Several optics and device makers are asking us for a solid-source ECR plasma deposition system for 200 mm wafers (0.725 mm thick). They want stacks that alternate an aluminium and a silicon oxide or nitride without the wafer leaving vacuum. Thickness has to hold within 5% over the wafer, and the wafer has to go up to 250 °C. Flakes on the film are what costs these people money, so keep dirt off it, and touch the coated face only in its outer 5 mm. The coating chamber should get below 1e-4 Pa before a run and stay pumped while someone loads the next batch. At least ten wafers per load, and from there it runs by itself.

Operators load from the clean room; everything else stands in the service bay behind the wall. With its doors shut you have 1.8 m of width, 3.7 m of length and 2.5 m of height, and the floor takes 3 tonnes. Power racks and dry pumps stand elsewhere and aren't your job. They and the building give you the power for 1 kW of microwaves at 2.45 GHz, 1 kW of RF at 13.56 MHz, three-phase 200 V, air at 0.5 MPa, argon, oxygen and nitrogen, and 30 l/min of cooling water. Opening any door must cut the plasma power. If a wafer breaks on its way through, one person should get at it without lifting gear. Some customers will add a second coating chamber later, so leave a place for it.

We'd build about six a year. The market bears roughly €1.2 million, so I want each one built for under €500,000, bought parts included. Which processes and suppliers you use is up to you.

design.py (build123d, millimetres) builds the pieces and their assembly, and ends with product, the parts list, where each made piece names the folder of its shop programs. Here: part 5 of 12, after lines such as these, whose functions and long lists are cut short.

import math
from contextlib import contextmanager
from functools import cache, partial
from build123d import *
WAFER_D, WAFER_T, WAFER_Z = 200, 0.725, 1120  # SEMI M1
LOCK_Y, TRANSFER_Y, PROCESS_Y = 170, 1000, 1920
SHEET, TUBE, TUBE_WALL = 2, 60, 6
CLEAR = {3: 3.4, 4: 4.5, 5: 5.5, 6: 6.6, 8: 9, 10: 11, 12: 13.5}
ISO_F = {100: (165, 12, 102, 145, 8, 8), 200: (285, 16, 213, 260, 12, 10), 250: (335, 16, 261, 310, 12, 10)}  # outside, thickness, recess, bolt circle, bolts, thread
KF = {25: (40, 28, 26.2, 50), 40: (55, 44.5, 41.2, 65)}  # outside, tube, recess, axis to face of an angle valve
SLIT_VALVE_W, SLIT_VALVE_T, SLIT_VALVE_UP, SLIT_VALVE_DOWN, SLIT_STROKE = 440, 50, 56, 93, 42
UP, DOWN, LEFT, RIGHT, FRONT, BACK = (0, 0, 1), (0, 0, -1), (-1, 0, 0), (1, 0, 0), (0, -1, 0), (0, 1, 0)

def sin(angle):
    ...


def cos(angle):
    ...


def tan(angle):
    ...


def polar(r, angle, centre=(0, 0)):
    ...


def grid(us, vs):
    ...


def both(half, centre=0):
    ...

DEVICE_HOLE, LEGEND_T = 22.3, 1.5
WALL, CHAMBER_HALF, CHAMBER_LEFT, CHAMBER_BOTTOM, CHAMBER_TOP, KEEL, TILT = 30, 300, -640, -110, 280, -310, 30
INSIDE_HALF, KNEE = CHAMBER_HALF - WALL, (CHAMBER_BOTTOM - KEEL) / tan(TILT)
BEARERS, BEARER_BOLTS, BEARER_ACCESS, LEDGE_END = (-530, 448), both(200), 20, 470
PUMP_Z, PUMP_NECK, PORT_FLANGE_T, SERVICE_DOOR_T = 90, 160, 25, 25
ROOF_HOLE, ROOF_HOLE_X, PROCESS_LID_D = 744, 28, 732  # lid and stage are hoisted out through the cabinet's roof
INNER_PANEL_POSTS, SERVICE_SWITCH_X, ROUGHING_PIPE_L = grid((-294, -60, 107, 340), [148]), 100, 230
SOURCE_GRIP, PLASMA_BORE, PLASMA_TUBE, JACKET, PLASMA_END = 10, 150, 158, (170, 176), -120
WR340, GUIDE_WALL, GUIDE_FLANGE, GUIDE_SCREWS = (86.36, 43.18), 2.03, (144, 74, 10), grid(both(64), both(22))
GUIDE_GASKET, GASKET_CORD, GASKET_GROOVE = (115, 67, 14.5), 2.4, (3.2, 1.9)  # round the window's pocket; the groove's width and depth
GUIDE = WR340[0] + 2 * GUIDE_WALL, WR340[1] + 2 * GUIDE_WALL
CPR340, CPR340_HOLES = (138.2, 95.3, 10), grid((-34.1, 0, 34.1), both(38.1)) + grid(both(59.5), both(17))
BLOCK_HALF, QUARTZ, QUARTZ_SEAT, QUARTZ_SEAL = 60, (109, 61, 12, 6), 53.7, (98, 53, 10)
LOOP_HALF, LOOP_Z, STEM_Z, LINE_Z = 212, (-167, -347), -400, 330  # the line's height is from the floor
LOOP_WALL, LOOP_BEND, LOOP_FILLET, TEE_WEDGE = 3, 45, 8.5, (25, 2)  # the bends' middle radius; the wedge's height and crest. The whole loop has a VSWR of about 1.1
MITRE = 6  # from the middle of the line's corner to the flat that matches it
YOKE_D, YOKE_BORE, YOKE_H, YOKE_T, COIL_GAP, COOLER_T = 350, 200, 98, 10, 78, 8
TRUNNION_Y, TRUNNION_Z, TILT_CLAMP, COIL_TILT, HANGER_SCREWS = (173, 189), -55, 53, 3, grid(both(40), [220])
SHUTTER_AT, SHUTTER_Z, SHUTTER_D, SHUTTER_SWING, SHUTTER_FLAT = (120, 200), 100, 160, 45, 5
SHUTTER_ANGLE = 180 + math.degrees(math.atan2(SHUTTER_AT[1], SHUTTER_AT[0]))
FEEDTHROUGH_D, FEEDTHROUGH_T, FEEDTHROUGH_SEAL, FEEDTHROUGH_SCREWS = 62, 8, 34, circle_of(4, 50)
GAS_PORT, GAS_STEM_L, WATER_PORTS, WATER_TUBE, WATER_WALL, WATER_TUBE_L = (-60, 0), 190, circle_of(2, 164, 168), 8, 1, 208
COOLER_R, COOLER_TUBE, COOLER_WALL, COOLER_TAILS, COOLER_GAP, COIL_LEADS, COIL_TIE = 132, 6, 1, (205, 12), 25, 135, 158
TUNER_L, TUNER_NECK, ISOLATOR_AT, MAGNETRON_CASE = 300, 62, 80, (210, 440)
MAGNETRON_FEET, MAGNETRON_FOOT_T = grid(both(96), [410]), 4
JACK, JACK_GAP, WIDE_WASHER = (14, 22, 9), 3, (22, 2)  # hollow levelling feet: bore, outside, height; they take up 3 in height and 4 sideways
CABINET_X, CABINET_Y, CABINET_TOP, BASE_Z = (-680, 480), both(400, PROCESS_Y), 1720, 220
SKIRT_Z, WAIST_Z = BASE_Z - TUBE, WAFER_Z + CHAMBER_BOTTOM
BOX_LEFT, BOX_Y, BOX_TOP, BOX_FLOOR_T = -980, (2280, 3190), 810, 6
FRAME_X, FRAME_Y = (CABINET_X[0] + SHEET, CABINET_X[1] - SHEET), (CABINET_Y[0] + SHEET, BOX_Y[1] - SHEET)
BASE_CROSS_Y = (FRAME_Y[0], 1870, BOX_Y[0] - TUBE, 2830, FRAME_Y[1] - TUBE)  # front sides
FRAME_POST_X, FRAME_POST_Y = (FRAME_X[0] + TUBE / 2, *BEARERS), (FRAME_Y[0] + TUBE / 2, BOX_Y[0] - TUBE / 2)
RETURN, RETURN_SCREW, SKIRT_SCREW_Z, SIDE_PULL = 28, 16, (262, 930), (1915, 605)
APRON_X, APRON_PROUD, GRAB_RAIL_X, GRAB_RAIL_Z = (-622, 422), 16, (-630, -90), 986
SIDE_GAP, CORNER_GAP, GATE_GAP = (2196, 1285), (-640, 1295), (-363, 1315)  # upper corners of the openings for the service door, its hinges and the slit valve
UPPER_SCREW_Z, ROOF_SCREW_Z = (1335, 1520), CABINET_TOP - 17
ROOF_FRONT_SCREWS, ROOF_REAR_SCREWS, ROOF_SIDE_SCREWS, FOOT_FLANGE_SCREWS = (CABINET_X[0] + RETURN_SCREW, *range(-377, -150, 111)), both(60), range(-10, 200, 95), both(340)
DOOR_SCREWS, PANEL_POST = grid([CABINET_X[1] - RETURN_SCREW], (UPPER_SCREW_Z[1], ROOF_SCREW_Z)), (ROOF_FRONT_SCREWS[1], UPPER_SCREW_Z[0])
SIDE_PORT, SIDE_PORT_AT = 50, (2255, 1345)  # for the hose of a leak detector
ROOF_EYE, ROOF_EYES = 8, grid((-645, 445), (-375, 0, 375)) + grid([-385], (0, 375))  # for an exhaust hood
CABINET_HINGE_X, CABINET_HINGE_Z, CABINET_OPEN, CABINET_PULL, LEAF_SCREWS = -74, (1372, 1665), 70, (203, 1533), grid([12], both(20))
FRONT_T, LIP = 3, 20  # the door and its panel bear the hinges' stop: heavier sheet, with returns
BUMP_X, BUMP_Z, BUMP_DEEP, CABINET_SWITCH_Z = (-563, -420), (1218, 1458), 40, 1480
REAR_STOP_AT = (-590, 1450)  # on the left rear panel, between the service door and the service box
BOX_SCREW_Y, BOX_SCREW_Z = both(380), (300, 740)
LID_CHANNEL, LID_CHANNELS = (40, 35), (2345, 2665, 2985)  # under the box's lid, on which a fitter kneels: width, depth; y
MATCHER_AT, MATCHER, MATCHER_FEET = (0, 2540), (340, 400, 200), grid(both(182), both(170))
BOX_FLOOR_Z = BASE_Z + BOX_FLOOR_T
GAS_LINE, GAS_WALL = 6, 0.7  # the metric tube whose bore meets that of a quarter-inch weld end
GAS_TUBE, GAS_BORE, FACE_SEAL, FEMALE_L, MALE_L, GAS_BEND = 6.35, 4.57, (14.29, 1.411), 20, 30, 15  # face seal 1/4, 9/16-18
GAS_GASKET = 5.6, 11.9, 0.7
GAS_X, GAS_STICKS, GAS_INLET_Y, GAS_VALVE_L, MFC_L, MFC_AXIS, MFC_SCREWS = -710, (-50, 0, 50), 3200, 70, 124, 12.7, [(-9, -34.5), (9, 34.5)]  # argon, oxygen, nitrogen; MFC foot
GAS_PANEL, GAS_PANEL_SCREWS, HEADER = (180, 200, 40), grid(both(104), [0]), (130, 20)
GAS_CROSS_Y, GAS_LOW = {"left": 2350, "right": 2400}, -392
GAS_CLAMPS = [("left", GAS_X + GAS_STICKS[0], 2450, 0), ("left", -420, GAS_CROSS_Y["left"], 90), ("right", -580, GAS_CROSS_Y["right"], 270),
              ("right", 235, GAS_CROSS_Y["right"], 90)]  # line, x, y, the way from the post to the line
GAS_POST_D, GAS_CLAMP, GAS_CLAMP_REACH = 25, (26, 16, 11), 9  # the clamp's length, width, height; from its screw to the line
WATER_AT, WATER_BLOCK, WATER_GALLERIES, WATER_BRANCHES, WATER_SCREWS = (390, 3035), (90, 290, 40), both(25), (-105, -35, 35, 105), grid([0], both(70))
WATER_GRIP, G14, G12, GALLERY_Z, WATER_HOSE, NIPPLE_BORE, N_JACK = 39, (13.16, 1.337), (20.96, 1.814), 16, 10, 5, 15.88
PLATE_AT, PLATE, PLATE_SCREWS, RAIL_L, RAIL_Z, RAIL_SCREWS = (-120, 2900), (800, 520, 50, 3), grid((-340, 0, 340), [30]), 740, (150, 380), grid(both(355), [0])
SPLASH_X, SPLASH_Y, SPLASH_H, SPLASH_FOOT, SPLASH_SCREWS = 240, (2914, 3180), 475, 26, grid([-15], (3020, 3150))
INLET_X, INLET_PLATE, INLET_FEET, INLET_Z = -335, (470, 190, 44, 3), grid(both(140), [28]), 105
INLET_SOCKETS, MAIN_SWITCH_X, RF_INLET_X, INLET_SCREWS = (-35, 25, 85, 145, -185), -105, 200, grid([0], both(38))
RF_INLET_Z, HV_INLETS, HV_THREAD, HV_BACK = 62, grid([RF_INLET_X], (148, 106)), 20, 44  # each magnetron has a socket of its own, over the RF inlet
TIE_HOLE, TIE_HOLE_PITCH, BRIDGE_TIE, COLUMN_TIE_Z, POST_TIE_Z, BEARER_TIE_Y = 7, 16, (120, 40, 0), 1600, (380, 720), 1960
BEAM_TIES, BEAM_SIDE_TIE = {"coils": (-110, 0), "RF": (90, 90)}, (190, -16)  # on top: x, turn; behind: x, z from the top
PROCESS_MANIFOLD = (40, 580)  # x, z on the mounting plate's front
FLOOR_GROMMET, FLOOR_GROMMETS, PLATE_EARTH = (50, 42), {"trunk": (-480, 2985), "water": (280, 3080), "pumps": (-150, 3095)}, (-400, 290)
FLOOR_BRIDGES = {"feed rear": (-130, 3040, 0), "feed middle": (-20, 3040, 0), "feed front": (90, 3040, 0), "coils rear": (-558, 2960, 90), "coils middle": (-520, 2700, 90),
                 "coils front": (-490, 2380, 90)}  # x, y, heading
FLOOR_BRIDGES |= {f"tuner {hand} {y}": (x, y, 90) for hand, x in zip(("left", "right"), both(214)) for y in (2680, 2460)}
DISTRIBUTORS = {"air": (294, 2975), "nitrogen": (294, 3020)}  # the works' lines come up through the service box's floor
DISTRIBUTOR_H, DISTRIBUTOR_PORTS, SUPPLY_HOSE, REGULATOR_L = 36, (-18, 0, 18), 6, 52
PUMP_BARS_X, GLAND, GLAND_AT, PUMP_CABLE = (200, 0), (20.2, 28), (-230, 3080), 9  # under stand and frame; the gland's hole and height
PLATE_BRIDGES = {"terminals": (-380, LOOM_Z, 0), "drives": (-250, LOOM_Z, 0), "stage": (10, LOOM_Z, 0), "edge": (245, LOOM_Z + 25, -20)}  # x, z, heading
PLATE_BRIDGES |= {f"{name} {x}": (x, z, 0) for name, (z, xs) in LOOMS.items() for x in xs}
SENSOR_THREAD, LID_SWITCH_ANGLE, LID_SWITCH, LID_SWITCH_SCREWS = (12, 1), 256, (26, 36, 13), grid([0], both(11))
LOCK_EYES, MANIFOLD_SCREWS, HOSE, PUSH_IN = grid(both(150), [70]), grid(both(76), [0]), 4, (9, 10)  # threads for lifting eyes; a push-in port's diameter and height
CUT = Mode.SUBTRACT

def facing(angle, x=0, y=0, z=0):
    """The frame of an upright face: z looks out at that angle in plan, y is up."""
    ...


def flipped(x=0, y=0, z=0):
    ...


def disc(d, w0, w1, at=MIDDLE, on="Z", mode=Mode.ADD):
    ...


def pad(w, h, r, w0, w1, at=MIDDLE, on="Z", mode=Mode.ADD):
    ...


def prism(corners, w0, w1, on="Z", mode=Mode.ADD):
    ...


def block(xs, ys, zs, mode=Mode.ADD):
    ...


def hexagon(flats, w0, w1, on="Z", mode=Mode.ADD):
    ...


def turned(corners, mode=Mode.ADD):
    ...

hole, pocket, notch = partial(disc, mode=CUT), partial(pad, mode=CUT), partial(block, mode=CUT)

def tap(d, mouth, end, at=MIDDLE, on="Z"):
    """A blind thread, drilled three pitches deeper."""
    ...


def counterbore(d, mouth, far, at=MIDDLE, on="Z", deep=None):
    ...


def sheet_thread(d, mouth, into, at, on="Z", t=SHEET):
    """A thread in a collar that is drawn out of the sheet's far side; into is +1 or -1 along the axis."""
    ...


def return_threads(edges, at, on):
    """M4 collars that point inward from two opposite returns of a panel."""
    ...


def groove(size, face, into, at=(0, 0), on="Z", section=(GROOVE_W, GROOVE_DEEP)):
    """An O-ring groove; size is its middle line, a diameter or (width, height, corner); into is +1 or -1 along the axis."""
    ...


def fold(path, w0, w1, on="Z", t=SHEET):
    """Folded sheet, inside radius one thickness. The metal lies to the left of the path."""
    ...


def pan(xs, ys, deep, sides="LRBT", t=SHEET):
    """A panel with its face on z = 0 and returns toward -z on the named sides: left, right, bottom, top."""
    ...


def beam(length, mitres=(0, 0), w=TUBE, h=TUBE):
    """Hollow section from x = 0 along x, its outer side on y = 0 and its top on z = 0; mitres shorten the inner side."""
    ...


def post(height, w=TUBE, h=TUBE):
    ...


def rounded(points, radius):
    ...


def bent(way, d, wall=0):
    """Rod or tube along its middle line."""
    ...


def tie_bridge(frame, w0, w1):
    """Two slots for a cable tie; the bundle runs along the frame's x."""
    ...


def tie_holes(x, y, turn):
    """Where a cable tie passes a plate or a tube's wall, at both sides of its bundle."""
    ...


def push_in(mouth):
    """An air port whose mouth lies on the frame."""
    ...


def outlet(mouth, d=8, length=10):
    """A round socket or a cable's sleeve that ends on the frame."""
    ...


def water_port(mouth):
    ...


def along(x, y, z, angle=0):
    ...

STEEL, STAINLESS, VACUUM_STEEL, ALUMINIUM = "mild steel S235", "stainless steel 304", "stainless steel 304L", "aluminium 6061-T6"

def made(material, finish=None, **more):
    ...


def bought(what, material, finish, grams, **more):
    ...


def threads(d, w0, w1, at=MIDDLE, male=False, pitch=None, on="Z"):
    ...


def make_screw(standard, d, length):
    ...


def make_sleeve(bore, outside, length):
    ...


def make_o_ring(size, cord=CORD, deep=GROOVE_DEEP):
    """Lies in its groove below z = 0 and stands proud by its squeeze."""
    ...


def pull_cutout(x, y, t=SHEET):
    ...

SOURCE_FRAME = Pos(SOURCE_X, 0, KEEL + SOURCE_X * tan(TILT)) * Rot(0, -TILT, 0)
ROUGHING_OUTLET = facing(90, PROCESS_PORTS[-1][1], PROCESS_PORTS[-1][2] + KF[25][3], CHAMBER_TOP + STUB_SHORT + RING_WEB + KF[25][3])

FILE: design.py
@made(STEEL, "#3a4a5a paint")
def make_trunnion_pad():
    with BuildPart() as piece:
        block(both(25), TRUNNION_Y, (-TILT_CLAMP - 14, 14))
        hole(10, *TRUNNION_Y, on="Y")
        hole(8, *TRUNNION_Y, [(0, -TILT_CLAMP)], "Y")
    return piece.part


@made("copper winding", "copper")
def make_magnet_coil():
    """Foil as wide as the coil: every turn stands with its edge on the cooler."""
    return make_sleeve(YOKE_BORE + 2, YOKE_D - 2 * YOKE_T - 2, YOKE_H - 2 * YOKE_T - COOLER_T)


@made("copper", "copper")
def make_coil_cooler():
    with BuildPart() as piece:
        add(make_sleeve(YOKE_BORE + 2, YOKE_D - 2 * YOKE_T - 2, COOLER_T))
        with BuildSketch(Plane.YZ.offset(COOLER_TAILS[0])) as section, Locations((COOLER_TAILS[1], COOLER_T)):
            Rectangle(COOLER_TUBE + 0.1, 2 * COOLER_TUBE + 0.2)
        sweep(section.sketch, cooler_way(), mode=CUT)
    return piece.part


def cooler_way():
    (end, half), z = COOLER_TAILS, COOLER_T - COOLER_TUBE / 2 - 0.05
    corner, lead = (COOLER_R - half * sin(COOLER_GAP)) / cos(COOLER_GAP), GAS_BEND * tan(45 - COOLER_GAP / 2)
    (x, y), (u, v) = polar(lead, 90 + COOLER_GAP, (corner, half)), polar(COOLER_R, COOLER_GAP)
    with BuildLine(Plane.XY.offset(z), mode=Mode.PRIVATE) as way:
        Line((end, half), (corner + lead, half))
        RadiusArc((corner + lead, half), (x, y), GAS_BEND)
        Line((x, y), (u, v))
        ThreePointArc((u, v), (-COOLER_R, 0), (u, -v))
        Line((u, -v), (x, -y))
        RadiusArc((x, -y), (corner + lead, -half), GAS_BEND)
        Line((corner + lead, -half), (end, -half))
    return way.wire()


@made("copper", "copper")
def make_cooler_tube():
    with BuildPart() as piece:
        bent(cooler_way(), COOLER_TUBE, COOLER_WALL)
    return piece.part


@made(STAINLESS)
def make_coil_hanger():
    with BuildPart() as piece:
        inner, outer = TRUNNION_Y[1], TRUNNION_Y[1] + 15.8
        prism([(-55, 0), (-55, -12), (-24, TRUNNION_Z - TILT_CLAMP - 16, 8), (24, TRUNNION_Z - TILT_CLAMP - 16, 8), (55, -12), (55, 0)], inner, outer, "Y")
        block(both(55), (inner, HANGER_SCREWS[0][1] + 14), (-12, 0))
        hole(CLEAR[8], -12, 0, HANGER_SCREWS)
        hole(12, inner, outer, [(0, TRUNNION_Z)], "Y")
        pocket(2 * TILT_CLAMP * sin(COIL_TILT) + 8.1, 8.4, 4.2, inner, outer, [(0, TRUNNION_Z - TILT_CLAMP)], "Y")
    return piece.part


def waveguide(length, start=UP, end=UP):
    """WR-340 along z from 0; start and end are the normals of its cuts."""
    pad(*GUIDE, 0, -GUIDE[0], length + GUIDE[0])
    pocket(*WR340, 0, -GUIDE[0], length + GUIDE[0])
    split(bisect_by=Plane((0, 0, 0), z_dir=start), keep=Keep.TOP)
    split(bisect_by=Plane((0, 0, length), z_dir=end), keep=Keep.BOTTOM)


GUIDE_ALLOY = "aluminium 6063-T6"
ELBOW_AT = (SOURCE_FRAME * Pos(0, 0, STEM_Z)).position
LOOP_OUTSIDE = WR340[1] / 2 + LOOP_WALL
STEM_L, RISER_L, ARM_L = LOOP_Z[1] - LOOP_OUTSIDE - STEM_Z, WAFER_Z + ELBOW_AT.Z - LINE_Z, LOOP_HALF - BLOCK_HALF
ARM_MITRE, RISER_MITRE = Pos(0, 0, ARM_L) * Rot(-45, 0, 0) * Pos(0, 0, MITRE), Rot(135, 0, 0) * Pos(0, 0, MITRE)


@made(GUIDE_ALLOY, "aluminium")
def make_waveguide_arm():
    with BuildPart() as piece:
        waveguide(ARM_L, end=(0, -1, 1))
        split(bisect_by=Plane(ARM_MITRE), keep=Keep.BOTTOM)
    return piece.part


@made(ALUMINIUM)
def make_mitre_plate():
    with BuildPart() as piece:
        pad(GUIDE[0], round(GUIDE[1] / cos(45) - 2 * MITRE), 0, 0, SHEET)
    return piece.part


def flange_outline(y):
    """Corners (y, z) of a flange on z = 0, from the guide's upper wall to its lower."""
    _, wide, thick = GUIDE_FLANGE
    side = [(LOOP_OUTSIDE, thick, LOOP_FILLET), (wide / 2, thick), (wide / 2, 0)]
    return [(y + u, *rest) for u, *rest in side] + [(y - u, *rest) for u, *rest in side[::-1]]


@made(ALUMINIUM)
def make_waveguide_branch():
    """One of two like halves. They meet in the middle of the broad walls, which no current crosses."""
    half, gap = (LOOP_Z[0] - LOOP_Z[1]) / 2, WR340[1] / 2

    def wall(out):
        return [(side * (half + out), ARM_L + out, LOOP_BEND + out) for side in (-1, 1)]

    with BuildPart() as piece:
        prism([*wall(LOOP_OUTSIDE), *flange_outline(half), *wall(-LOOP_OUTSIDE)[::-1], *flange_outline(-half)], 0, GUIDE_FLANGE[0] / 2, "X")
        notch((WR340[0] / 2 + LOOP_WALL, GUIDE_FLANGE[0]), both(2 * half), (GUIDE_FLANGE[2], 2 * ARM_L))
        prism([(-half - gap, 0), *wall(gap), (half + gap, 0), (half - gap, 0), *wall(-gap)[::-1], (gap - half, 0)], 0, WR340[0] / 2, "X", CUT)
        for y in both(half):
            hole(CLEAR[6], 0, GUIDE_FLANGE[2], GUIDE_SCREWS, Pos(0, y))
            groove(GUIDE_GASKET, 0, 1, (0, y), section=GASKET_GROOVE)
    return piece.part


@made(ALUMINIUM)
def make_waveguide_tee():
    """One of two like halves. The wedge that faces the stem parts the wave without sending it back."""
    length, gap, thick, (high, crest) = 2 * BLOCK_HALF, WR340[1] / 2, GUIDE_FLANGE[2], TEE_WEDGE

    def both_ends(corners):
        return corners + [(y, length - z, *radius) for y, z, *radius in corners[::-1]]

    with BuildPart() as piece:
        prism(both_ends(flange_outline(0)), 0, GUIDE_FLANGE[0] / 2, "X")
        notch((WR340[0] / 2 + LOOP_WALL, GUIDE_FLANGE[0]), both(GUIDE_FLANGE[1]), (thick, length - thick))
        prism(both_ends([(gap - high, BLOCK_HALF - crest / 2), (gap, 0), (-gap, 0), (-gap, BLOCK_HALF - gap), (-LOOP_OUTSIDE, BLOCK_HALF - gap)]), 0, WR340[0] / 2, "X", CUT)
        for z in (0, length - thick):
            hole(6, z, z + thick, GUIDE_SCREWS)
    return piece.part


@made(GUIDE_ALLOY, "aluminium")
def make_waveguide_stem():
    with BuildPart() as piece:
        waveguide(STEM_L, (sin(TILT / 2), 0, cos(TILT / 2)))
    return piece.part


def riser():
    waveguide(RISER_L, (0, -1, 1), (-sin(TILT / 2), 0, cos(TILT / 2)))
    split(bisect_by=Plane(RISER_MITRE), keep=Keep.BOTTOM)


@made(GUIDE_ALLOY, "aluminium")
def make_right_riser():
    with BuildPart() as piece:
        riser()
    return piece.part


@made(GUIDE_ALLOY, "aluminium")
def make_left_riser():
    with BuildPart() as piece:
        riser()
        mirror(about=Plane.YZ, mode=Mode.REPLACE)
    return piece.part


@bought("conductive O-ring 105 x 2.4, silicone filled with silvered aluminium", "silicone rubber", "grey rubber", 3)
def make_guide_gasket():
    return make_o_ring(GUIDE_GASKET, GASKET_CORD, GASKET_GROOVE[1])


@made(ALUMINIUM)
def make_line_flange():
    """CPR-340"""
    with BuildPart() as piece:
        pad(*CPR340[:2], 5, 0, CPR340[2])
        pocket(GUIDE[0] + 0.2, GUIDE[1] + 0.2, 0, 0, CPR340[2])
        hole(CLEAR[6], 0, CPR340[2], CPR340_HOLES)
    return piece.part


LINE_THREADS = threads(6, 0, CPR340[2], CPR340_HOLES)
TUNER_SOCKET, MAGNETRON_LEAD = facing(90, 0, 160, TUNER_L - 75), Pos(0, 90, MAGNETRON_CASE[1] + 10)
ISOLATOR_WATER, MAGNETRON_WATER = [facing(90, x, 85, ISOLATOR_AT) for x in both(22)], [facing(90, x, 140, MAGNETRON_CASE[0] + 40) for x in both(50)]


def line_unit(length, open_end=True):
    """A length of WR-340 with a tapped flange at z = 0 and a plain one at its far end."""
    pad(*GUIDE, 0, 0, length)
    pad(*CPR340[:2], 5, 0, CPR340[2])
    hole(6, 0, CPR340[2], CPR340_HOLES)
    if open_end:
        pad(*CPR340[:2], 5, length - CPR340[2], length)
        hole(CLEAR[6], length - CPR340[2], length, CPR340_HOLES)
    pocket(*WR340, 0, 0, length if open_end else sum(MAGNETRON_CASE) / 2)


MICROWAVE_HEAD = ("magnetron head WR-340, 2.45 GHz 1 kW, water-cooled, with filament transformer, isolator and water load, on levelling feet, "
                  "delivered with its automatic three-stub tuner, 24 V 40 W, bolted on")


@bought(MICROWAVE_HEAD, "aluminium", "aluminium", 6500, threads=LINE_THREADS)
def make_tuner():
    with BuildPart() as piece:
        block(both(50), (-30, 150), (TUNER_NECK, TUNER_L - TUNER_NECK))
        outlet(TUNER_SOCKET, 12)
        line_unit(TUNER_L)
    return piece.part


@bought(MICROWAVE_HEAD, "aluminium and steel", "grey paint", 17500)
def make_magnetron_head():
    with BuildPart() as piece:
        floor, (bore, jack, high) = BOX_FLOOR_Z - LINE_Z, JACK
        jacks = MAGNETRON_FEET + [(x, MAGNETRON_CASE[0] + 15) for x, _ in MAGNETRON_FEET]
        disc(76, -55, 75, [(0, ISOLATOR_AT)], "Y")  # the isolator's magnets and load
        block(both(82), (floor + JACK_GAP, 130), MAGNETRON_CASE)
        block(both(110), (floor + JACK_GAP, floor + JACK_GAP + MAGNETRON_FOOT_T), MAGNETRON_CASE)
        disc(jack, floor, floor + high, jacks, "Y")
        hole(bore, floor, floor + high, jacks, "Y")
        outlet(MAGNETRON_LEAD, 18)
        for mouth in ISOLATOR_WATER + MAGNETRON_WATER:
            water_port(mouth)
        line_unit(MAGNETRON_CASE[1], False)
    return piece.part


@bought("button screw M6 x 16 with a captive washer 22 x 2", STAINLESS, "stainless", 10, threads=threads(6, 0, WIDE_WASHER[1] - 16, male=True))
def make_foot_screw():
    with BuildPart() as piece:
        with Locations((0, 0, WIDE_WASHER[1])):
            add(make_screw("ISO7380", 6, 16))
        disc(WIDE_WASHER[0], 0, WIDE_WASHER[1])
    return piece.part


SHUTTER_DRIVE = "air vane actuator 45 degrees, 2 N m, spring return, on a magnetic-fluid feedthrough, with end switches"
SHUTTER_PORT, SHUTTER_LEAD = (Pos(x, 0, 115 + PUSH_IN[1]) for x in (20, 0))


@bought(SHUTTER_DRIVE, "aluminium and steel", "aluminium", 900)
def make_shutter_actuator():
    with BuildPart() as piece:
        push_in(SHUTTER_PORT)
        outlet(SHUTTER_LEAD)
        turned([(0, 0), (FEEDTHROUGH_D / 2, 0), (FEEDTHROUGH_D / 2, FEEDTHROUGH_T), (19, FEEDTHROUGH_T), (19, 60), (0, 60)])
        pad(56, 26, 4, 60, 115)
        disc(38, 60, 115)
        hole(12.1, 0, 100.1)
        hole(CLEAR[5], 0, FEEDTHROUGH_T, FEEDTHROUGH_SCREWS)
    return piece.part


@bought(SHUTTER_DRIVE, STAINLESS, "stainless", 175)
def make_shutter_shaft():
    with BuildPart() as piece:
        disc(12, -SHUTTER_Z, 100)
        pocket(12, 32, 0, SHUTTER_FLAT, 7, on=facing(-SHUTTER_ANGLE, z=-SHUTTER_Z))  # the set screw's flat
    return piece.part


@made(STAINLESS)
def make_shutter_hub():
    with BuildPart() as piece:
        disc(28, -20, 0)
        hole(12, -20, 0)
        hole(6, 0, 14, [(0, -10)], "X")
    return piece.part


@made(STAINLESS)
def make_shutter():
    with BuildPart() as piece:
        reach = math.hypot(*SHUTTER_AT)
        disc(SHUTTER_D, 0, SHEET, [(reach, 0)])
        prism([(-20, -18, 12), (reach, -40), (reach, 40), (-20, 18, 12)], 0, SHEET)
        hole(4, 0, SHEET)  # vents the hub
    return piece.part


# ======== Frame and cabinet of the process module
BOX_MIDDLE, BOX_HALF, CABINET_HALF = sum(BOX_Y) / 2, (BOX_Y[1] - BOX_Y[0]) / 2, (CABINET_Y[1] - CABINET_Y[0]) / 2
BOX_SPAN = BOX_LEFT + RETURN + SHEET, CABINET_X[1] - RETURN - SHEET  # between the returns of the box's sides
BOX_FLOOR_SCREWS = grid((-582, 200), [y + TUBE / 2 for y in BASE_CROSS_Y[3:]])
BOX_LID_SCREWS = grid((BOX_LEFT + RETURN_SCREW, CABINET_X[1] - RETURN_SCREW), (0, *BOX_SCREW_Y))
BOX_REAR_SCREWS = grid((BOX_LEFT + RETURN_SCREW, CABINET_X[1] - RETURN_SCREW), BOX_SCREW_Z)
BOX_FRONT_SCREWS = BOX_REAR_SCREWS[:2] + [((BOX_LEFT + SHEET + TUBE + FRAME_X[0]) / 2, SKIRT_Z + TUBE / 2)]
FRONT_SCREWS = grid([CABINET_X[0] + RETURN_SCREW], UPPER_SCREW_Z) + grid(ROOF_FRONT_SCREWS, [ROOF_SCREW_Z])
REAR_SCREWS = grid((CABINET_X[0] + RETURN_SCREW, CABINET_X[1] - RETURN_SCREW), (WAIST_Z + 60, *UPPER_SCREW_Z)) + grid(ROOF_REAR_SCREWS, [ROOF_SCREW_Z])
APRON_SCREWS, SKIRT_SCREWS = grid(FRAME_POST_X[::2], SKIRT_SCREW_Z), grid([y - PROCESS_Y for y in FRAME_POST_Y], SKIRT_SCREW_Z)


def base_rail(start):
    beam(FRAME_Y[1] - start)
    hole(4, 0, TUBE_WALL, [(BOX_MIDDLE + y - start, -TUBE / 2) for y in BOX_SCREW_Y], "Y")


@made(STEEL)
def make_base_rail():
    with BuildPart() as piece:
        base_rail(FRAME_Y[0])
    return piece.part


@made(STEEL)
def make_outrigger_rail():
    with BuildPart() as piece:
        base_rail(BOX_Y[0] + SHEET)
    return piece.part


@made(STEEL)
def make_outrigger_stub():
    with BuildPart() as piece:
        length = FRAME_X[0] - BOX_LEFT - SHEET - TUBE
        beam(length)
        hole(4, 0, TUBE_WALL, [(length / 2, -TUBE / 2)], "Y")
    return piece.part


@made(STEEL)
def make_base_cross_beam():
    with BuildPart() as piece:
        beam(FRAME_X[1] - FRAME_X[0] - 2 * TUBE)
        hole(6, -TUBE_WALL, 0, [(x - FRAME_X[0] - TUBE, TUBE / 2) for x, _ in BOX_FLOOR_SCREWS[::2]])
        hole(TIE_HOLE, -TUBE_WALL, 0, [at for x, turn in BEAM_TIES.values() for at in tie_holes(x - FRAME_X[0] - TUBE, TUBE / 2, turn)])
        hole(TIE_HOLE, TUBE - TUBE_WALL, TUBE, tie_holes(BEAM_SIDE_TIE[0] - FRAME_X[0] - TUBE, BEAM_SIDE_TIE[1], 90), "Y")
    return piece.part


@made(STEEL)
def make_frame_post():
    with BuildPart() as piece:
        post(WAIST_Z - TUBE - BASE_Z)
        screws = [(0, z - BASE_Z) for z in SKIRT_SCREW_Z]
        hole(4, *both(TUBE / 2), screws, "X")
        hole(4, -TUBE / 2, 0, screws, "Y")
    return piece.part


@made(STEEL)
def make_bearer():
    with BuildPart() as piece:
        half = CABINET_HALF - SHEET
        beam(2 * half)
        screws = [(half + y, TUBE / 2) for y in BEARER_BOLTS]
        hole(CLEAR[12], -TUBE_WALL, 0, screws)
        hole(BEARER_ACCESS, -TUBE, TUBE_WALL - TUBE, screws)  # the heads pass through, and clamp the upper wall alone
        hole(4, -TUBE_WALL, 0, grid([half + y for y in FOOT_FLANGE_SCREWS], both(TUBE / 2 + SHEET - RETURN_SCREW, TUBE / 2)))
        hole(TIE_HOLE, 0, TUBE_WALL, tie_holes(half + BEARER_TIE_Y - PROCESS_Y, -TUBE / 2, 0), "Y")
    return piece.part


@made(STEEL)
def make_box_floor():
    with BuildPart() as piece:
        block((BOX_LEFT + 4, CABINET_X[1] - 4), both(BOX_HALF - 4), (0, BOX_FLOOR_T))
        hole(CLEAR[6], 0, BOX_FLOOR_T, [(x, y - BOX_MIDDLE) for x, y in BOX_FLOOR_SCREWS])
        head = PROCESS_Y + ARM_L + TUNER_L - BOX_MIDDLE
        hole(6, 0, BOX_FLOOR_T, [(x + u, head + v) for x in both(ELBOW_AT.X) for u, v in MAGNETRON_FEET] + [(MATCHER_AT[0] + u, MATCHER_AT[1] - BOX_MIDDLE + v) for u, v in MATCHER_FEET])
        hole(FLOOR_GROMMET[0], 0, BOX_FLOOR_T, [(x, y - BOX_MIDDLE) for x, y in FLOOR_GROMMETS.values()])
        hole(16, 0, BOX_FLOOR_T, [(x, y - BOX_MIDDLE) for x, y in DISTRIBUTORS.values()])
        hole(CLEAR[8], 0, BOX_FLOOR_T, [polar(-GAS_CLAMP_REACH, turn, (x, y - BOX_MIDDLE)) for _, x, y, turn in GAS_CLAMPS])
        for x, y, turn in FLOOR_BRIDGES.values():
            tie_bridge(along(x, y - BOX_MIDDLE, 0, turn), 0, BOX_FLOOR_T)
        for (x, y), points in (((GAS_X, MFC_Y), GAS_PANEL_SCREWS), (WATER_AT, WATER_SCREWS), (PLATE_AT, PLATE_SCREWS), ((SPLASH_X, 0), SPLASH_SCREWS),
                               ((INLET_X, BOX_Y[1] - 2 * SHEET), under(INLET_FEET))):
            hole(6, 0, BOX_FLOOR_T, points, Pos(x, y - BOX_MIDDLE))
    return piece.part


MATCHER_OUTPUTS, MATCHER_INPUT = [facing(-90, x, -MATCHER[1] / 2 - 18, 130) for x in both(90)], facing(90, 0, MATCHER[1] / 2 + 18, 130)
MATCHER_SOCKET = facing(90, -110, MATCHER[1] / 2 + 10, 170)


@bought("automatic RF matching network 13.56 MHz 1 kW, with a changeover relay for two targets; motors and relay 24 V 40 W, socket M12", "aluminium", "aluminium", 16000)
def make_matcher():
    with BuildPart() as piece:
        pad(*MATCHER[:2], 4, 0, MATCHER[2])
        pad(MATCHER[0] + 48, MATCHER[1], 4, 0, 4)
        hole(CLEAR[6], 0, 4, MATCHER_FEET)
        for jack in (*MATCHER_OUTPUTS, MATCHER_INPUT):
            outlet(jack, N_JACK, 18)
        outlet(MATCHER_SOCKET, 12)
    return piece.part


@made(STAINLESS)
def make_apron():
    with BuildPart() as piece:
        fold([(FRAME_X[0], 0), (APRON_X[0], 0), (APRON_X[0], -APRON_PROUD), (APRON_X[1], -APRON_PROUD), (APRON_X[1], 0), (FRAME_X[1], 0)], SKIRT_Z, WAIST_Z - 2)
        pocket(150, 340, 8, -APRON_PROUD, 0, [(0, WAIST_Z)], "Y")  # round the slit valve's cylinder
        hole(CLEAR[4], 0, SHEET, APRON_SCREWS, "Y")
    return piece.part


@made(STAINLESS)
def make_grab_rail():
    with BuildPart() as piece:
        disc(20, 0, GRAB_RAIL_X[1] - GRAB_RAIL_X[0])
    return piece.part


@made(STAINLESS)
def make_side_skirt():
    """Flat, so that it serves both sides; x runs to the rear."""
    with BuildPart() as piece:
        rear = BOX_Y[0] - PROCESS_Y
        prism([(-CABINET_HALF, SKIRT_Z), (rear, SKIRT_Z), (rear, BOX_TOP + 1), (CABINET_HALF - SHEET, BOX_TOP + 1), (CABINET_HALF - SHEET, WAIST_Z - 2), (-CABINET_HALF, WAIST_Z - 2)], -SHEET, 0)
        hole(CLEAR[4], -SHEET, 0, SKIRT_SCREWS)
        pull_cutout(SIDE_PULL[0] - PROCESS_Y, SIDE_PULL[1])
    return piece.part


CABINET_SWITCH = flipped(2 + SHEET + LID_SWITCH[0] / 2 - CABINET_HALF, CABINET_SWITCH_Z, -SHEET)  # inside the right panel; it senses the door


def upper_side(sense):
    half = CABINET_HALF - SHEET
    pan(both(half), (WAIST_Z, CABINET_TOP), RETURN, "LRB")
    for side in (-1, 1):
        notch((side * half, side * (half - 2 * SHEET - 0.5)), (CABINET_TOP - RETURN - 2, CABINET_TOP), (-RETURN, 0))
    notch(both(INSIDE_HALF + 5), (WAIST_Z, WAIST_Z + 2 * SHEET + 0.5), (-RETURN, 0))
    return_threads(both(half), grid((WAIST_Z + 60, *UPPER_SCREW_Z), [-RETURN_SCREW]), "X")
    hole(CLEAR[4], WAIST_Z, WAIST_Z + SHEET, grid(FOOT_FLANGE_SCREWS, [-RETURN_SCREW]), "Y")
    hole(CLEAR[4], -SHEET, 0, [(sense * y, ROOF_SCREW_Z) for y in ROOF_SIDE_SCREWS])


@made(STAINLESS)
def make_upper_left_panel():
    with BuildPart() as piece:
        upper_side(-1)
        notch((PROCESS_Y - SIDE_GAP[0], CABINET_HALF), (WAIST_Z, SIDE_GAP[1]), (-RETURN, 0))
        hole(SIDE_PORT, -SHEET, 0, [(PROCESS_Y - SIDE_PORT_AT[0], SIDE_PORT_AT[1])])
    return piece.part


@made(STAINLESS)
def make_upper_right_panel():
    with BuildPart() as piece:
        upper_side(1)
        hole(CLEAR[4], -SHEET, 0, LID_SWITCH_SCREWS, CABINET_SWITCH)
        notch((-CABINET_HALF, 3 * SHEET + 0.5 - CABINET_HALF), both(LID_SWITCH[1] / 2 + 5, CABINET_SWITCH_Z), (-RETURN, 0))
    return piece.part


@made(STAINLESS)
def make_cabinet_roof():
    with BuildPart() as piece:
        half, level = CABINET_HALF - SHEET, [ROOF_SCREW_Z - CABINET_TOP]
        pan(FRAME_X, both(half), RETURN)
        hole(ROOF_HOLE, -SHEET, 0, [(ROOF_HOLE_X, 0)])
        hole(ROOF_EYE, -SHEET, 0, ROOF_EYES)
        return_threads(FRAME_X, grid(ROOF_SIDE_SCREWS, level), "X")
        sheet_thread(4, -half, 1, grid((*ROOF_FRONT_SCREWS, DOOR_SCREWS[-1][0]), level), "Y")
        sheet_thread(4, half, -1, grid(ROOF_REAR_SCREWS, level), "Y")
    return piece.part


def leaf_screws(side):
    return [(CABINET_HINGE_X + side * u, z + v) for z in CABINET_HINGE_Z for u, v in LEAF_SCREWS]


def hinge_lips(edge, far):
    """Returns that stiffen a flat panel: up its hinge edge to the roof's return, and along its foot to far. Each ends in a relief slot."""
    way, foot, top, corner = math.copysign(1, far - edge), GATE_GAP[1], CABINET_TOP - RETURN - 2 * FRONT_T, 2 * FRONT_T + 0.5
    notch((edge, edge + way * corner), (foot, top + FRONT_T), (-FRONT_T, 0))
    notch((edge, far + way * FRONT_T), (foot, foot + corner), (-FRONT_T, 0))
    fold([(edge + way * LIP, 0), (edge, 0), (edge, -LIP)][::int(way)], foot + corner, top, "Y", FRONT_T)
    fold([(foot + LIP, 0), (foot, 0), (foot, -LIP)], *sorted((edge + way * corner, far)), "X", FRONT_T)


@made(STAINLESS)
def make_upper_front_panel():
    with BuildPart() as piece:
        edge = CABINET_HINGE_X - 1
        prism([(CABINET_X[0], CABINET_TOP), (CABINET_X[0], CORNER_GAP[1]), (*CORNER_GAP, 3), (CORNER_GAP[0], WAIST_Z + 1), (GATE_GAP[0], WAIST_Z + 1),
               (*GATE_GAP, 3), (edge, GATE_GAP[1]), (edge, CABINET_TOP)], -FRONT_T, 0)
        notch((BUMP_X[0] + 10, BUMP_X[1] - 10), (BUMP_Z[0] + 10, BUMP_Z[1] - 10), (-FRONT_T, 0))
        hinge_lips(edge, GATE_GAP[0] + 10)
        hole(CLEAR[4], -FRONT_T, 0, FRONT_SCREWS)
        hole(CLEAR[5], -FRONT_T, 0, [PANEL_POST])
        hole(4, -FRONT_T, 0, leaf_screws(-1))
    return piece.part


@made(STAINLESS)
def make_front_blister():
    with BuildPart() as piece:
        pan(both((BUMP_X[1] - BUMP_X[0]) / 2), both((BUMP_Z[1] - BUMP_Z[0]) / 2), BUMP_DEEP)
    return piece.part


@made(STAINLESS)
def make_cabinet_door():
    with BuildPart() as piece:
        block((CABINET_HINGE_X + 1, CABINET_X[1]), (GATE_GAP[1], CABINET_TOP), (-FRONT_T, 0))
        hinge_lips(CABINET_HINGE_X + 1, CABINET_X[1] - RETURN - 10)
        pull_cutout(*CABINET_PULL, FRONT_T)
        hole(4, -FRONT_T, 0, leaf_screws(1))
        hole(CLEAR[4], -FRONT_T, 0, DOOR_SCREWS)
    return piece.part


STOP_HINGE, KNUCKLE = "friction hinge 40 x 66, stainless, with a stop at 70 degrees", 4


@bought(STOP_HINGE, STAINLESS, "#e4e8ec chrome", 35)
def make_fixed_leaf():
    with BuildPart() as piece:
        block((-20, -KNUCKLE - 0.2), both(33), (-KNUCKLE, 2 - KNUCKLE))
        for ys in ((-33, -11), (11, 33)):
            block((-5, 0), ys, (-KNUCKLE, 0))
            disc(2 * KNUCKLE, *ys, on="Y")
        disc(4, *both(11), on="Y")
        hole(CLEAR[4], -KNUCKLE, 0, [(-u, v) for u, v in LEAF_SCREWS])
    return piece.part


@bought(STOP_HINGE, STAINLESS, "#e4e8ec chrome", 25)
def make_moving_leaf():
    with BuildPart() as piece:
        block((KNUCKLE + 0.2, 20), both(33), (-KNUCKLE, 2 - KNUCKLE))
        block((0, 5), both(10.9), (-KNUCKLE, 0))
        disc(2 * KNUCKLE, *both(10.9), on="Y")
        pad(8, 21.8, 0, 2 - KNUCKLE, 1, [(-4, 0)], Rot(0, CABINET_OPEN, 0))  # the stop
        hole(4.05, *both(11), on="Y")
        hole(CLEAR[4], -KNUCKLE, 0, LEAF_SCREWS)
    return piece.part


@made(STAINLESS)
def make_gate_panel():
    """About the slit."""
    with BuildPart() as piece:
        block((GATE_GAP[0] + 14, FRAME_X[1] - RETURN - 2), (CHAMBER_BOTTOM + 2, GATE_GAP[1] - WAFER_Z - 8), (0, SHEET))
        pocket(SLIT_VALVE_W + 8, 4 * SLIT_VALVE_UP + 8, 4, 0, SHEET, [(0, -SLIT_VALVE_UP)])
        hole(CLEAR[5], 0, SHEET, INNER_PANEL_POSTS)
    return piece.part


def rear_panel(xs):
    block(xs, (BOX_TOP + 1, CABINET_TOP), (0, SHEET))
    hole(ISO_F[250][2] + 40, 0, SHEET, [(0, WAFER_Z + PUMP_Z)])
    hole(CLEAR[4], 0, SHEET, REAR_SCREWS)

@made(STAINLESS)
def make_left_rear_panel():
    with BuildPart() as piece:
        rear_panel((CABINET_X[0], -1))
        hole(KF[25][0] + 20, 0, SHEET, [(ROUGHING_OUTLET.position.X, WAFER_Z + ROUGHING_OUTLET.position.Z)])
        hole(DEVICE_HOLE, 0, SHEET, [REAR_STOP_AT])
    return piece.part


@made(STAINLESS)
def make_right_rear_panel():
    with BuildPart() as piece:
        rear_panel((1, CABINET_X[1]))
    return piece.part


@made(STAINLESS)
def make_box_side():
    with BuildPart() as piece:
        half, top = BOX_HALF - SHEET, BOX_TOP - SHEET
        pan(both(half), (SKIRT_Z, top), RETURN, "LRT")
        for side in (-1, 1):
            notch((side * half, side * (half - 2 * SHEET - 0.5)), (SKIRT_Z, BASE_Z + 2 * BOX_FLOOR_T), (-RETURN, 0))
        return_threads(both(half), grid(BOX_SCREW_Z, [-RETURN_SCREW]), "X")
        sheet_thread(4, top, -1, grid((0, *BOX_SCREW_Y), [-RETURN_SCREW]), "Y")
        hole(CLEAR[4], -SHEET, 0, grid(BOX_SCREW_Y, [SKIRT_Z + TUBE / 2]))
    return piece.part


@made(STAINLESS)
def make_box_front():
    with BuildPart() as piece:
        block((BOX_LEFT, FRAME_X[0]), (SKIRT_Z, BOX_TOP - SHEET), (-SHEET, 0))
        hole(CLEAR[4], -SHEET, 0, BOX_FRONT_SCREWS)
    return piece.part


@made(STAINLESS)
def make_box_rear():
    """Its return carries the lid's rear edge."""
    with BuildPart() as piece:
        top = BOX_TOP - SHEET
        block((BOX_LEFT, CABINET_X[1]), (SKIRT_Z, top), (0, SHEET))
        notch((BOX_SPAN[0] - SHEET, BOX_SPAN[1] + SHEET), (top - 3 * SHEET, top), (0, SHEET))
        fold([(top - RETURN, 0), (top, 0), (top, RETURN)], *BOX_SPAN, "X")
        hole(CLEAR[4], 0, SHEET, BOX_REAR_SCREWS)
        pocket(120, 6, 3, 0, SHEET, grid((-300, -160, 160, 300), range(640, 750, 18)))  # vents
        hole(28, 0, SHEET, [(GAS_X + x, BOX_FLOOR_Z + GAS_PANEL[2] + MFC_AXIS) for x in GAS_STICKS])
        pocket(INLET_PLATE[0] - 20, 130, 4, 0, SHEET, [(INLET_X, BOX_FLOOR_Z + INLET_Z)])
        hole(36, 0, SHEET, [(WATER_AT[0] + x, BOX_FLOOR_Z + GALLERY_Z) for x in WATER_GALLERIES])
    return piece.part


@made(STAINLESS)
def make_box_lid():
    with BuildPart() as piece:
        behind = CABINET_Y[1] + 1 - BOX_MIDDLE
        prism([(BOX_LEFT, -BOX_HALF), (FRAME_X[0], -BOX_HALF), (FRAME_X[0], behind), (CABINET_X[1], behind), (CABINET_X[1], BOX_HALF), (BOX_LEFT, BOX_HALF)], -SHEET, 0)
        hole(CLEAR[4], -SHEET, 0, BOX_LID_SCREWS)
        hole(GLAND[0], -SHEET, 0, [(GLAND_AT[0], GLAND_AT[1] - BOX_MIDDLE)])
    return piece.part


@made(STAINLESS)
def make_lid_channel():
    wide, deep = LID_CHANNEL
    with BuildPart() as piece:
        fold([(-wide / 2, 0), (-wide / 2, -deep), (wide / 2, -deep), (wide / 2, 0)], *BOX_SPAN, "X")
    return piece.part


# ======== Gas
MFC_Y = GAS_INLET_Y - GAS_VALVE_L - MFC_L / 2


def seal_bead(frame):
    disc(8.6, -0.4, 0, on=frame)
    hole(7.1, -0.4, 0, on=frame)


def male_seal(frame):
    """Face seal 1/4: the bead lies on the frame and looks along its z."""
    disc(12.2, -4.8, -0.4, on=frame)
    disc(FACE_SEAL[0], -15.7, -4.8, on=frame)
    hexagon(15.9, -22, -15.7, frame)
    seal_bead(frame)


def female_seal(frame):
    """Its gasket sits on its bead in a retainer, and ends on the frame."""
    bore, outside, thick = GAS_GASKET
    hexagon(19.05, -7.9, 12.7, frame)
    hole(FACE_SEAL[0], -0.4 - thick, 12.7, on=frame)
    seal_bead(frame * Pos(0, 0, -thick))
    disc(outside, -thick, 0, on=frame)
    hole(bore, -thick, 0, on=frame)


def seal_thread(bead, way, male):
    return threads(FACE_SEAL[0], *(bead + way * w for w in ((-4.8, -15.7) if male else (0, 12.7))), male=male, pitch=FACE_SEAL[1])


GAS_STEEL, GASES, GAS_VALVE_PORT = "stainless steel 316L", ("argon", "oxygen", "nitrogen"), facing(90, 0, 90, 36)


@bought("face seal 1/4 male weld fitting", GAS_STEEL, "stainless", 26, threads=seal_thread(0, 1, True))
def make_male_fitting():
    with BuildPart() as piece:
        male_seal(Location())
        disc(GAS_TUBE, -MALE_L, -22)
        hole(GAS_BORE, -MALE_L, 0)
    return piece.part


@bought("face seal 1/4 weld gland with female nut and retained nickel gasket", GAS_STEEL, "stainless", 35, threads=seal_thread(0, 1, False))
def make_female_fitting():
    with BuildPart() as piece:
        female_seal(Location())
        disc(GAS_TUBE, -FEMALE_L, -7)
        hole(GAS_BORE, -FEMALE_L, 0)
    return piece.part


@bought("gas diaphragm valve, face seal 1/4 with a retained nickel gasket in its nut, air-opened, spring-shut", GAS_STEEL, "stainless", 320, threads=seal_thread(0, -1, True) + seal_thread(GAS_VALVE_L, 1, False))
def make_gas_valve():
    with BuildPart() as piece:
        male_seal(flipped())
        block(both(14), (-11, 16), (22, 50))
        disc(10, 50, GAS_VALVE_L - 7)
        female_seal(Pos(0, 0, GAS_VALVE_L))
        for d, top in ((24, 34), (38, 78), (10, 90)):
            disc(d, 16, top, [(0, 36)], "Y")
        hole(HOSE, -10, 0, on=GAS_VALVE_PORT)
        hole(GAS_BORE, 0, GAS_VALVE_L)
    return piece.part


@bought("mass flow controller 100 sccm, face seal 1/4, 24 V 4 W", GAS_STEEL, "#c8ccd0 paint", 900,
        threads=seal_thread(-MFC_L / 2, -1, True) + seal_thread(MFC_L / 2, 1, True) + threads(4, -MFC_AXIS, 8 - MFC_AXIS, MFC_SCREWS, on="Y"))
def make_flow_controller():
    with BuildPart() as piece:
        block(both(14), (-MFC_AXIS, 112), both(MFC_L / 2 - 22))
        block(both(6), (112, 118), both(15))  # D-sub 9
        male_seal(flipped(z=-MFC_L / 2))
        male_seal(Pos(0, 0, MFC_L / 2))
        hole(GAS_BORE, *both(MFC_L / 2))
        hole(4, -MFC_AXIS, 8 - MFC_AXIS, MFC_SCREWS, "Y")
    return piece.part


@bought("gas pressure switch, weld end 6.35, 24 V", GAS_STEEL, "stainless", 110)
def make_pressure_switch():
    with BuildPart() as piece:
        turned([(GAS_BORE / 2, 0), (GAS_TUBE / 2, 0), (GAS_TUBE / 2, 14), (11, 14), (11, 60), (6, 60), (6, 72), (0, 72), (0, 20), (GAS_BORE / 2, 20)])
    return piece.part


@made(GAS_STEEL)
def make_gas_header():
    with BuildPart() as piece:
        block(both(HEADER[0] / 2), both(HEADER[1] / 2), both(HEADER[1] / 2))
        hole(4.5, -HEADER[0] / 2, GAS_STICKS[-1] + 4, on="X")
        hole(4, -HEADER[1] / 2, 0, grid(GAS_STICKS, [0]))
        hole(4, 0, HEADER[1] / 2, grid(GAS_STICKS[::2], [0]))
    return piece.part


@made(STAINLESS)
def make_gas_panel():
    with BuildPart() as piece:
        half, foot, high = GAS_PANEL[0] / 2, GAS_PANEL[0] / 2 + 26, GAS_PANEL[2]
        fold([(foot, SHEET), (half, SHEET), (half, high), (-half, high), (-half, SHEET), (-foot, SHEET)], *both(GAS_PANEL[1] / 2), "Y")
        hole(CLEAR[6], 0, SHEET, GAS_PANEL_SCREWS)
        hole(CLEAR[4], high - SHEET, high, [(x + u, v) for x in GAS_STICKS for u, v in under(MFC_SCREWS)])
    return piece.part


HEADER_Y = MFC_Y - MFC_L / 2 - FEMALE_L - HEADER[1] / 2
GAS_OUTLET_Y = HEADER_Y - HEADER[1] / 2 - FEMALE_L - GAS_VALVE_L
GAS_JOINT_Z = PLASMA_END - GAS_STEM_L - MALE_L


def gas_line(hand, side):
    """From its valve to its source, about the middle of the gas panel's axis."""
    low, end = ((SOURCE_FRAME * Pos(*GAS_PORT, z)).position for z in (GAS_LOW, GAS_JOINT_Z - FEMALE_L))
    x, y, cross, last, floor = side * GAS_STICKS[-1], GAS_OUTLET_Y - MALE_L - MFC_Y, GAS_CROSS_Y[hand] - MFC_Y, PROCESS_Y - MFC_Y, BOX_FLOOR_Z + GAS_PANEL[2] + MFC_AXIS - WAFER_Z
    level = low.Z - floor
    return rounded([(x, y, 0), (x, y - 35, 0), (x, y - 35, level), (x, cross, level), (side * low.X - GAS_X, cross, level),
                    (side * low.X - GAS_X, last, level), (side * end.X - GAS_X, last, end.Z - floor)], GAS_BEND)


@made(GAS_STEEL)
def make_left_gas_line():
    with BuildPart() as piece:
        bent(gas_line("left", -1), GAS_LINE, GAS_WALL)
    return piece.part


@made(GAS_STEEL)
def make_right_gas_line():
    with BuildPart() as piece:
        bent(gas_line("right", 1), GAS_LINE, GAS_WALL)
    return piece.part


GAS_POST_H = WAFER_Z + (SOURCE_FRAME * Pos(*GAS_PORT, GAS_LOW)).position.Z - GAS_LINE / 2 - BOX_FLOOR_Z


@made(ALUMINIUM)
def make_gas_line_post():
    with BuildPart() as piece:
        disc(GAS_POST_D, 0, GAS_POST_H)
        tap(8, 0, 22)
        tap(5, GAS_POST_H, GAS_POST_H - 12)
    return piece.part


@bought("saddle clamp for 6 mm tube, with a captive screw M5", "PP", "black plastic", 7, threads=threads(5, 0, -10, male=True))
def make_gas_line_clamp():
    length, wide, high = GAS_CLAMP
    with BuildPart() as piece:
        pad(length, wide, 3, 0, high, [(GAS_CLAMP_REACH / 2, 0)])
        pocket(GAS_LINE, 2 * GAS_LINE, GAS_LINE / 2, *both(wide), [(GAS_CLAMP_REACH, 0)], "Y")
        with Locations((0, 0, high)):
            add(make_screw("ISO7380", 5, high + 10))
    return piece.part


# ======== Cooling water
@made(STAINLESS)
def make_water_manifold():
    """A supply and a return gallery, G1/2, with four branches each, G1/4."""
    with BuildPart() as piece:
        (wide, long, high), galleries = WATER_BLOCK, grid(WATER_GALLERIES, [GALLERY_Z])
        pad(wide, long, 0, 0, high)
        hole(19, WATER_BRANCHES[0] - 10, long / 2, galleries, "Y")
        hole(G12[0], long / 2 - 16, long / 2, galleries, "Y")
        hole(11.8, GALLERY_Z, high, grid(WATER_GALLERIES, WATER_BRANCHES))
        hole(G14[0], high - 12, high, grid(WATER_GALLERIES, WATER_BRANCHES))
        counterbore(6, high, 0, WATER_SCREWS, deep=high - WATER_GRIP)
    return piece.part


@bought("hose tail G1/2 for 19 mm hose, with bonded seal", STAINLESS, "stainless", 75, threads=threads(G12[0], 0, -12, male=True, pitch=G12[1]))
def make_hose_tail():
    with BuildPart() as piece:
        disc(G12[0], -12, 0)
        hexagon(26, 0, 8)
        disc(19, 8, 40)
        hole(15, -12, 40)
    return piece.part


def water_branch(top):
    disc(G14[0], -9, 0)
    hexagon(19, 0, 10)
    disc(17, 10, top)
    hole(8, -9, top - 14)
    hole(NIPPLE_BORE, top - 14, top)


BRANCH_THREAD = threads(G14[0], 0, -9, male=True, pitch=G14[1])


@bought("push-on fitting G1/4 for 10 mm hose, with seal", STAINLESS, "stainless", 35, threads=BRANCH_THREAD)
def make_water_fitting():
    with BuildPart() as piece:
        water_branch(24)
    return piece.part


FLOW_SWITCH_LEAD = Pos(0, 19, 90)


@bought("water flow switch G1/4, 2 to 10 l/min, 24 V, push-on port for 10 mm hose", "brass", "brass", 260, threads=BRANCH_THREAD)
def make_flow_switch():
    with BuildPart() as piece:
        pad(28, 40, 3, 10, 80, [(0, 6)])
        outlet(FLOW_SWITCH_LEAD)
        water_branch(98)
    return piece.part


# ======== Electrics
@made("galvanised steel DX51D", "zinc steel")
def make_mounting_plate():
    with BuildPart() as piece:
        wide, high, foot, thick = PLATE
        fold([(0, high), (0, 0), (foot, 0)], *both(wide / 2), "X", thick)
        hole(CLEAR[6], 0, thick, PLATE_SCREWS)
        sheet_thread(4, thick, -1, [(x, z) for x, _ in RAIL_SCREWS for z in RAIL_Z], "Y", thick)
        sheet_thread(4, 0, 1, [(PROCESS_MANIFOLD[0] + x - PLATE_AT[0], PROCESS_MANIFOLD[1] - BOX_FLOOR_Z) for x, _ in MANIFOLD_SCREWS], "Y", thick)
        sheet_thread(5, thick, -1, [(PLATE_EARTH[0] - PLATE_AT[0], PLATE_EARTH[1] - BOX_FLOOR_Z)], "Y", thick)
        for x, z, turn in PLATE_BRIDGES.values():
            tie_bridge(facing(90, x - PLATE_AT[0], 0, z - BOX_FLOOR_Z) * Rot(0, 0, turn), 0, thick)
    return piece.part


@made(STAINLESS)
def make_connector_plate():
    with BuildPart() as piece:
        wide, high, foot, thick = INLET_PLATE
        fold([(0, high), (0, 0), (foot, 0)], *both(wide / 2), "X", thick)
        hole(CLEAR[6], 0, thick, INLET_FEET)
        for x in (MAIN_SWITCH_X, *INLET_SOCKETS):
            pocket(34, 60, 3, 0, thick, [(x, INLET_Z)], "Y")
            hole(CLEAR[4], 0, thick, [(x, INLET_Z + z) for _, z in INLET_SCREWS], "Y")
        hole(16, 0, thick, [(RF_INLET_X, RF_INLET_Z)], "Y")
        hole(HV_THREAD, 0, thick, HV_INLETS, "Y")
    return piece.part


@made(STAINLESS)
def make_splash_wall():
    """Parts the water manifold from the live gear; a leak runs off at the floor's open edge."""
    with BuildPart() as piece:
        fold([(-SPLASH_FOOT, 0), (0, 0), (0, SPLASH_H)], 0, SPLASH_Y[1] - SPLASH_Y[0], "Y")
        notch((-SPLASH_FOOT, 0), (0, PLATE_AT[1] + PLATE[2] + 4 - SPLASH_Y[0]), (0, 10))  # over the mounting plate's foot
        pocket(70, 70, 15, -SHEET, 0, [(0, PLATE_BRIDGES["edge"][1] - BOX_FLOOR_Z)], "X")  # for the stage's harness
        hole(CLEAR[6], 0, SHEET, [(x, y - SPLASH_Y[0]) for x, y in SPLASH_SCREWS])
    return piece.part


@bought("coaxial bulkhead adapter, N jack to N jack, 50 ohm, thread M16 x 1", "brass", "chrome", 45, threads=threads(16, 0, -8, male=True, pitch=1))
def make_coax_bulkhead():
    with BuildPart() as piece:
        hexagon(20, 0, 4)
        disc(16, -8, 0)
        disc(N_JACK, 4, 22)
        disc(14, -24, -8)
        hole(8, 13, 22)
    return piece.part


@bought("high-voltage bulkhead socket 10 kV 2 A, touch-proof, with contacts for filament, earth and interlock, a screw lock, thread M20 x 1 and a potted back shell",
        "brass", "chrome", 120, threads=threads(HV_THREAD, 0, -8, male=True, pitch=1))
def make_high_voltage_socket():
    with BuildPart() as piece:
        hexagon(27, 0, 5)
        turned([(0, -HV_BACK), (6, -HV_BACK), (9, 10 - HV_BACK), (9, -8), (HV_THREAD / 2, -8), (HV_THREAD / 2, 0), (12, 0), (12, 24), (0, 24)])
        hole(14, -6, 24)
    return piece.part


@bought("bulkhead distributor, thread M16 x 1, push-in inlet 8 mm, three self-closing outlets 6 mm", "brass", "chrome", 150, threads=threads(16, 0, -12, male=True, pitch=1))
def make_hose_distributor():
    with BuildPart() as piece:
        ports, gallery = grid(DISTRIBUTOR_PORTS, [0]), DISTRIBUTOR_H / 2
        hexagon(20, 0, 6)
        disc(16, -12, 0)
        disc(14, -24, gallery)
        pad(54, 16, 4, *both(8, gallery))
        disc(13, gallery, DISTRIBUTOR_H, ports)
        hole(6, -24, gallery)
        hole(7, *both(22), [(0, gallery)], "X")
        hole(SUPPLY_HOSE - 2, gallery, DISTRIBUTOR_H, ports)
    return piece.part
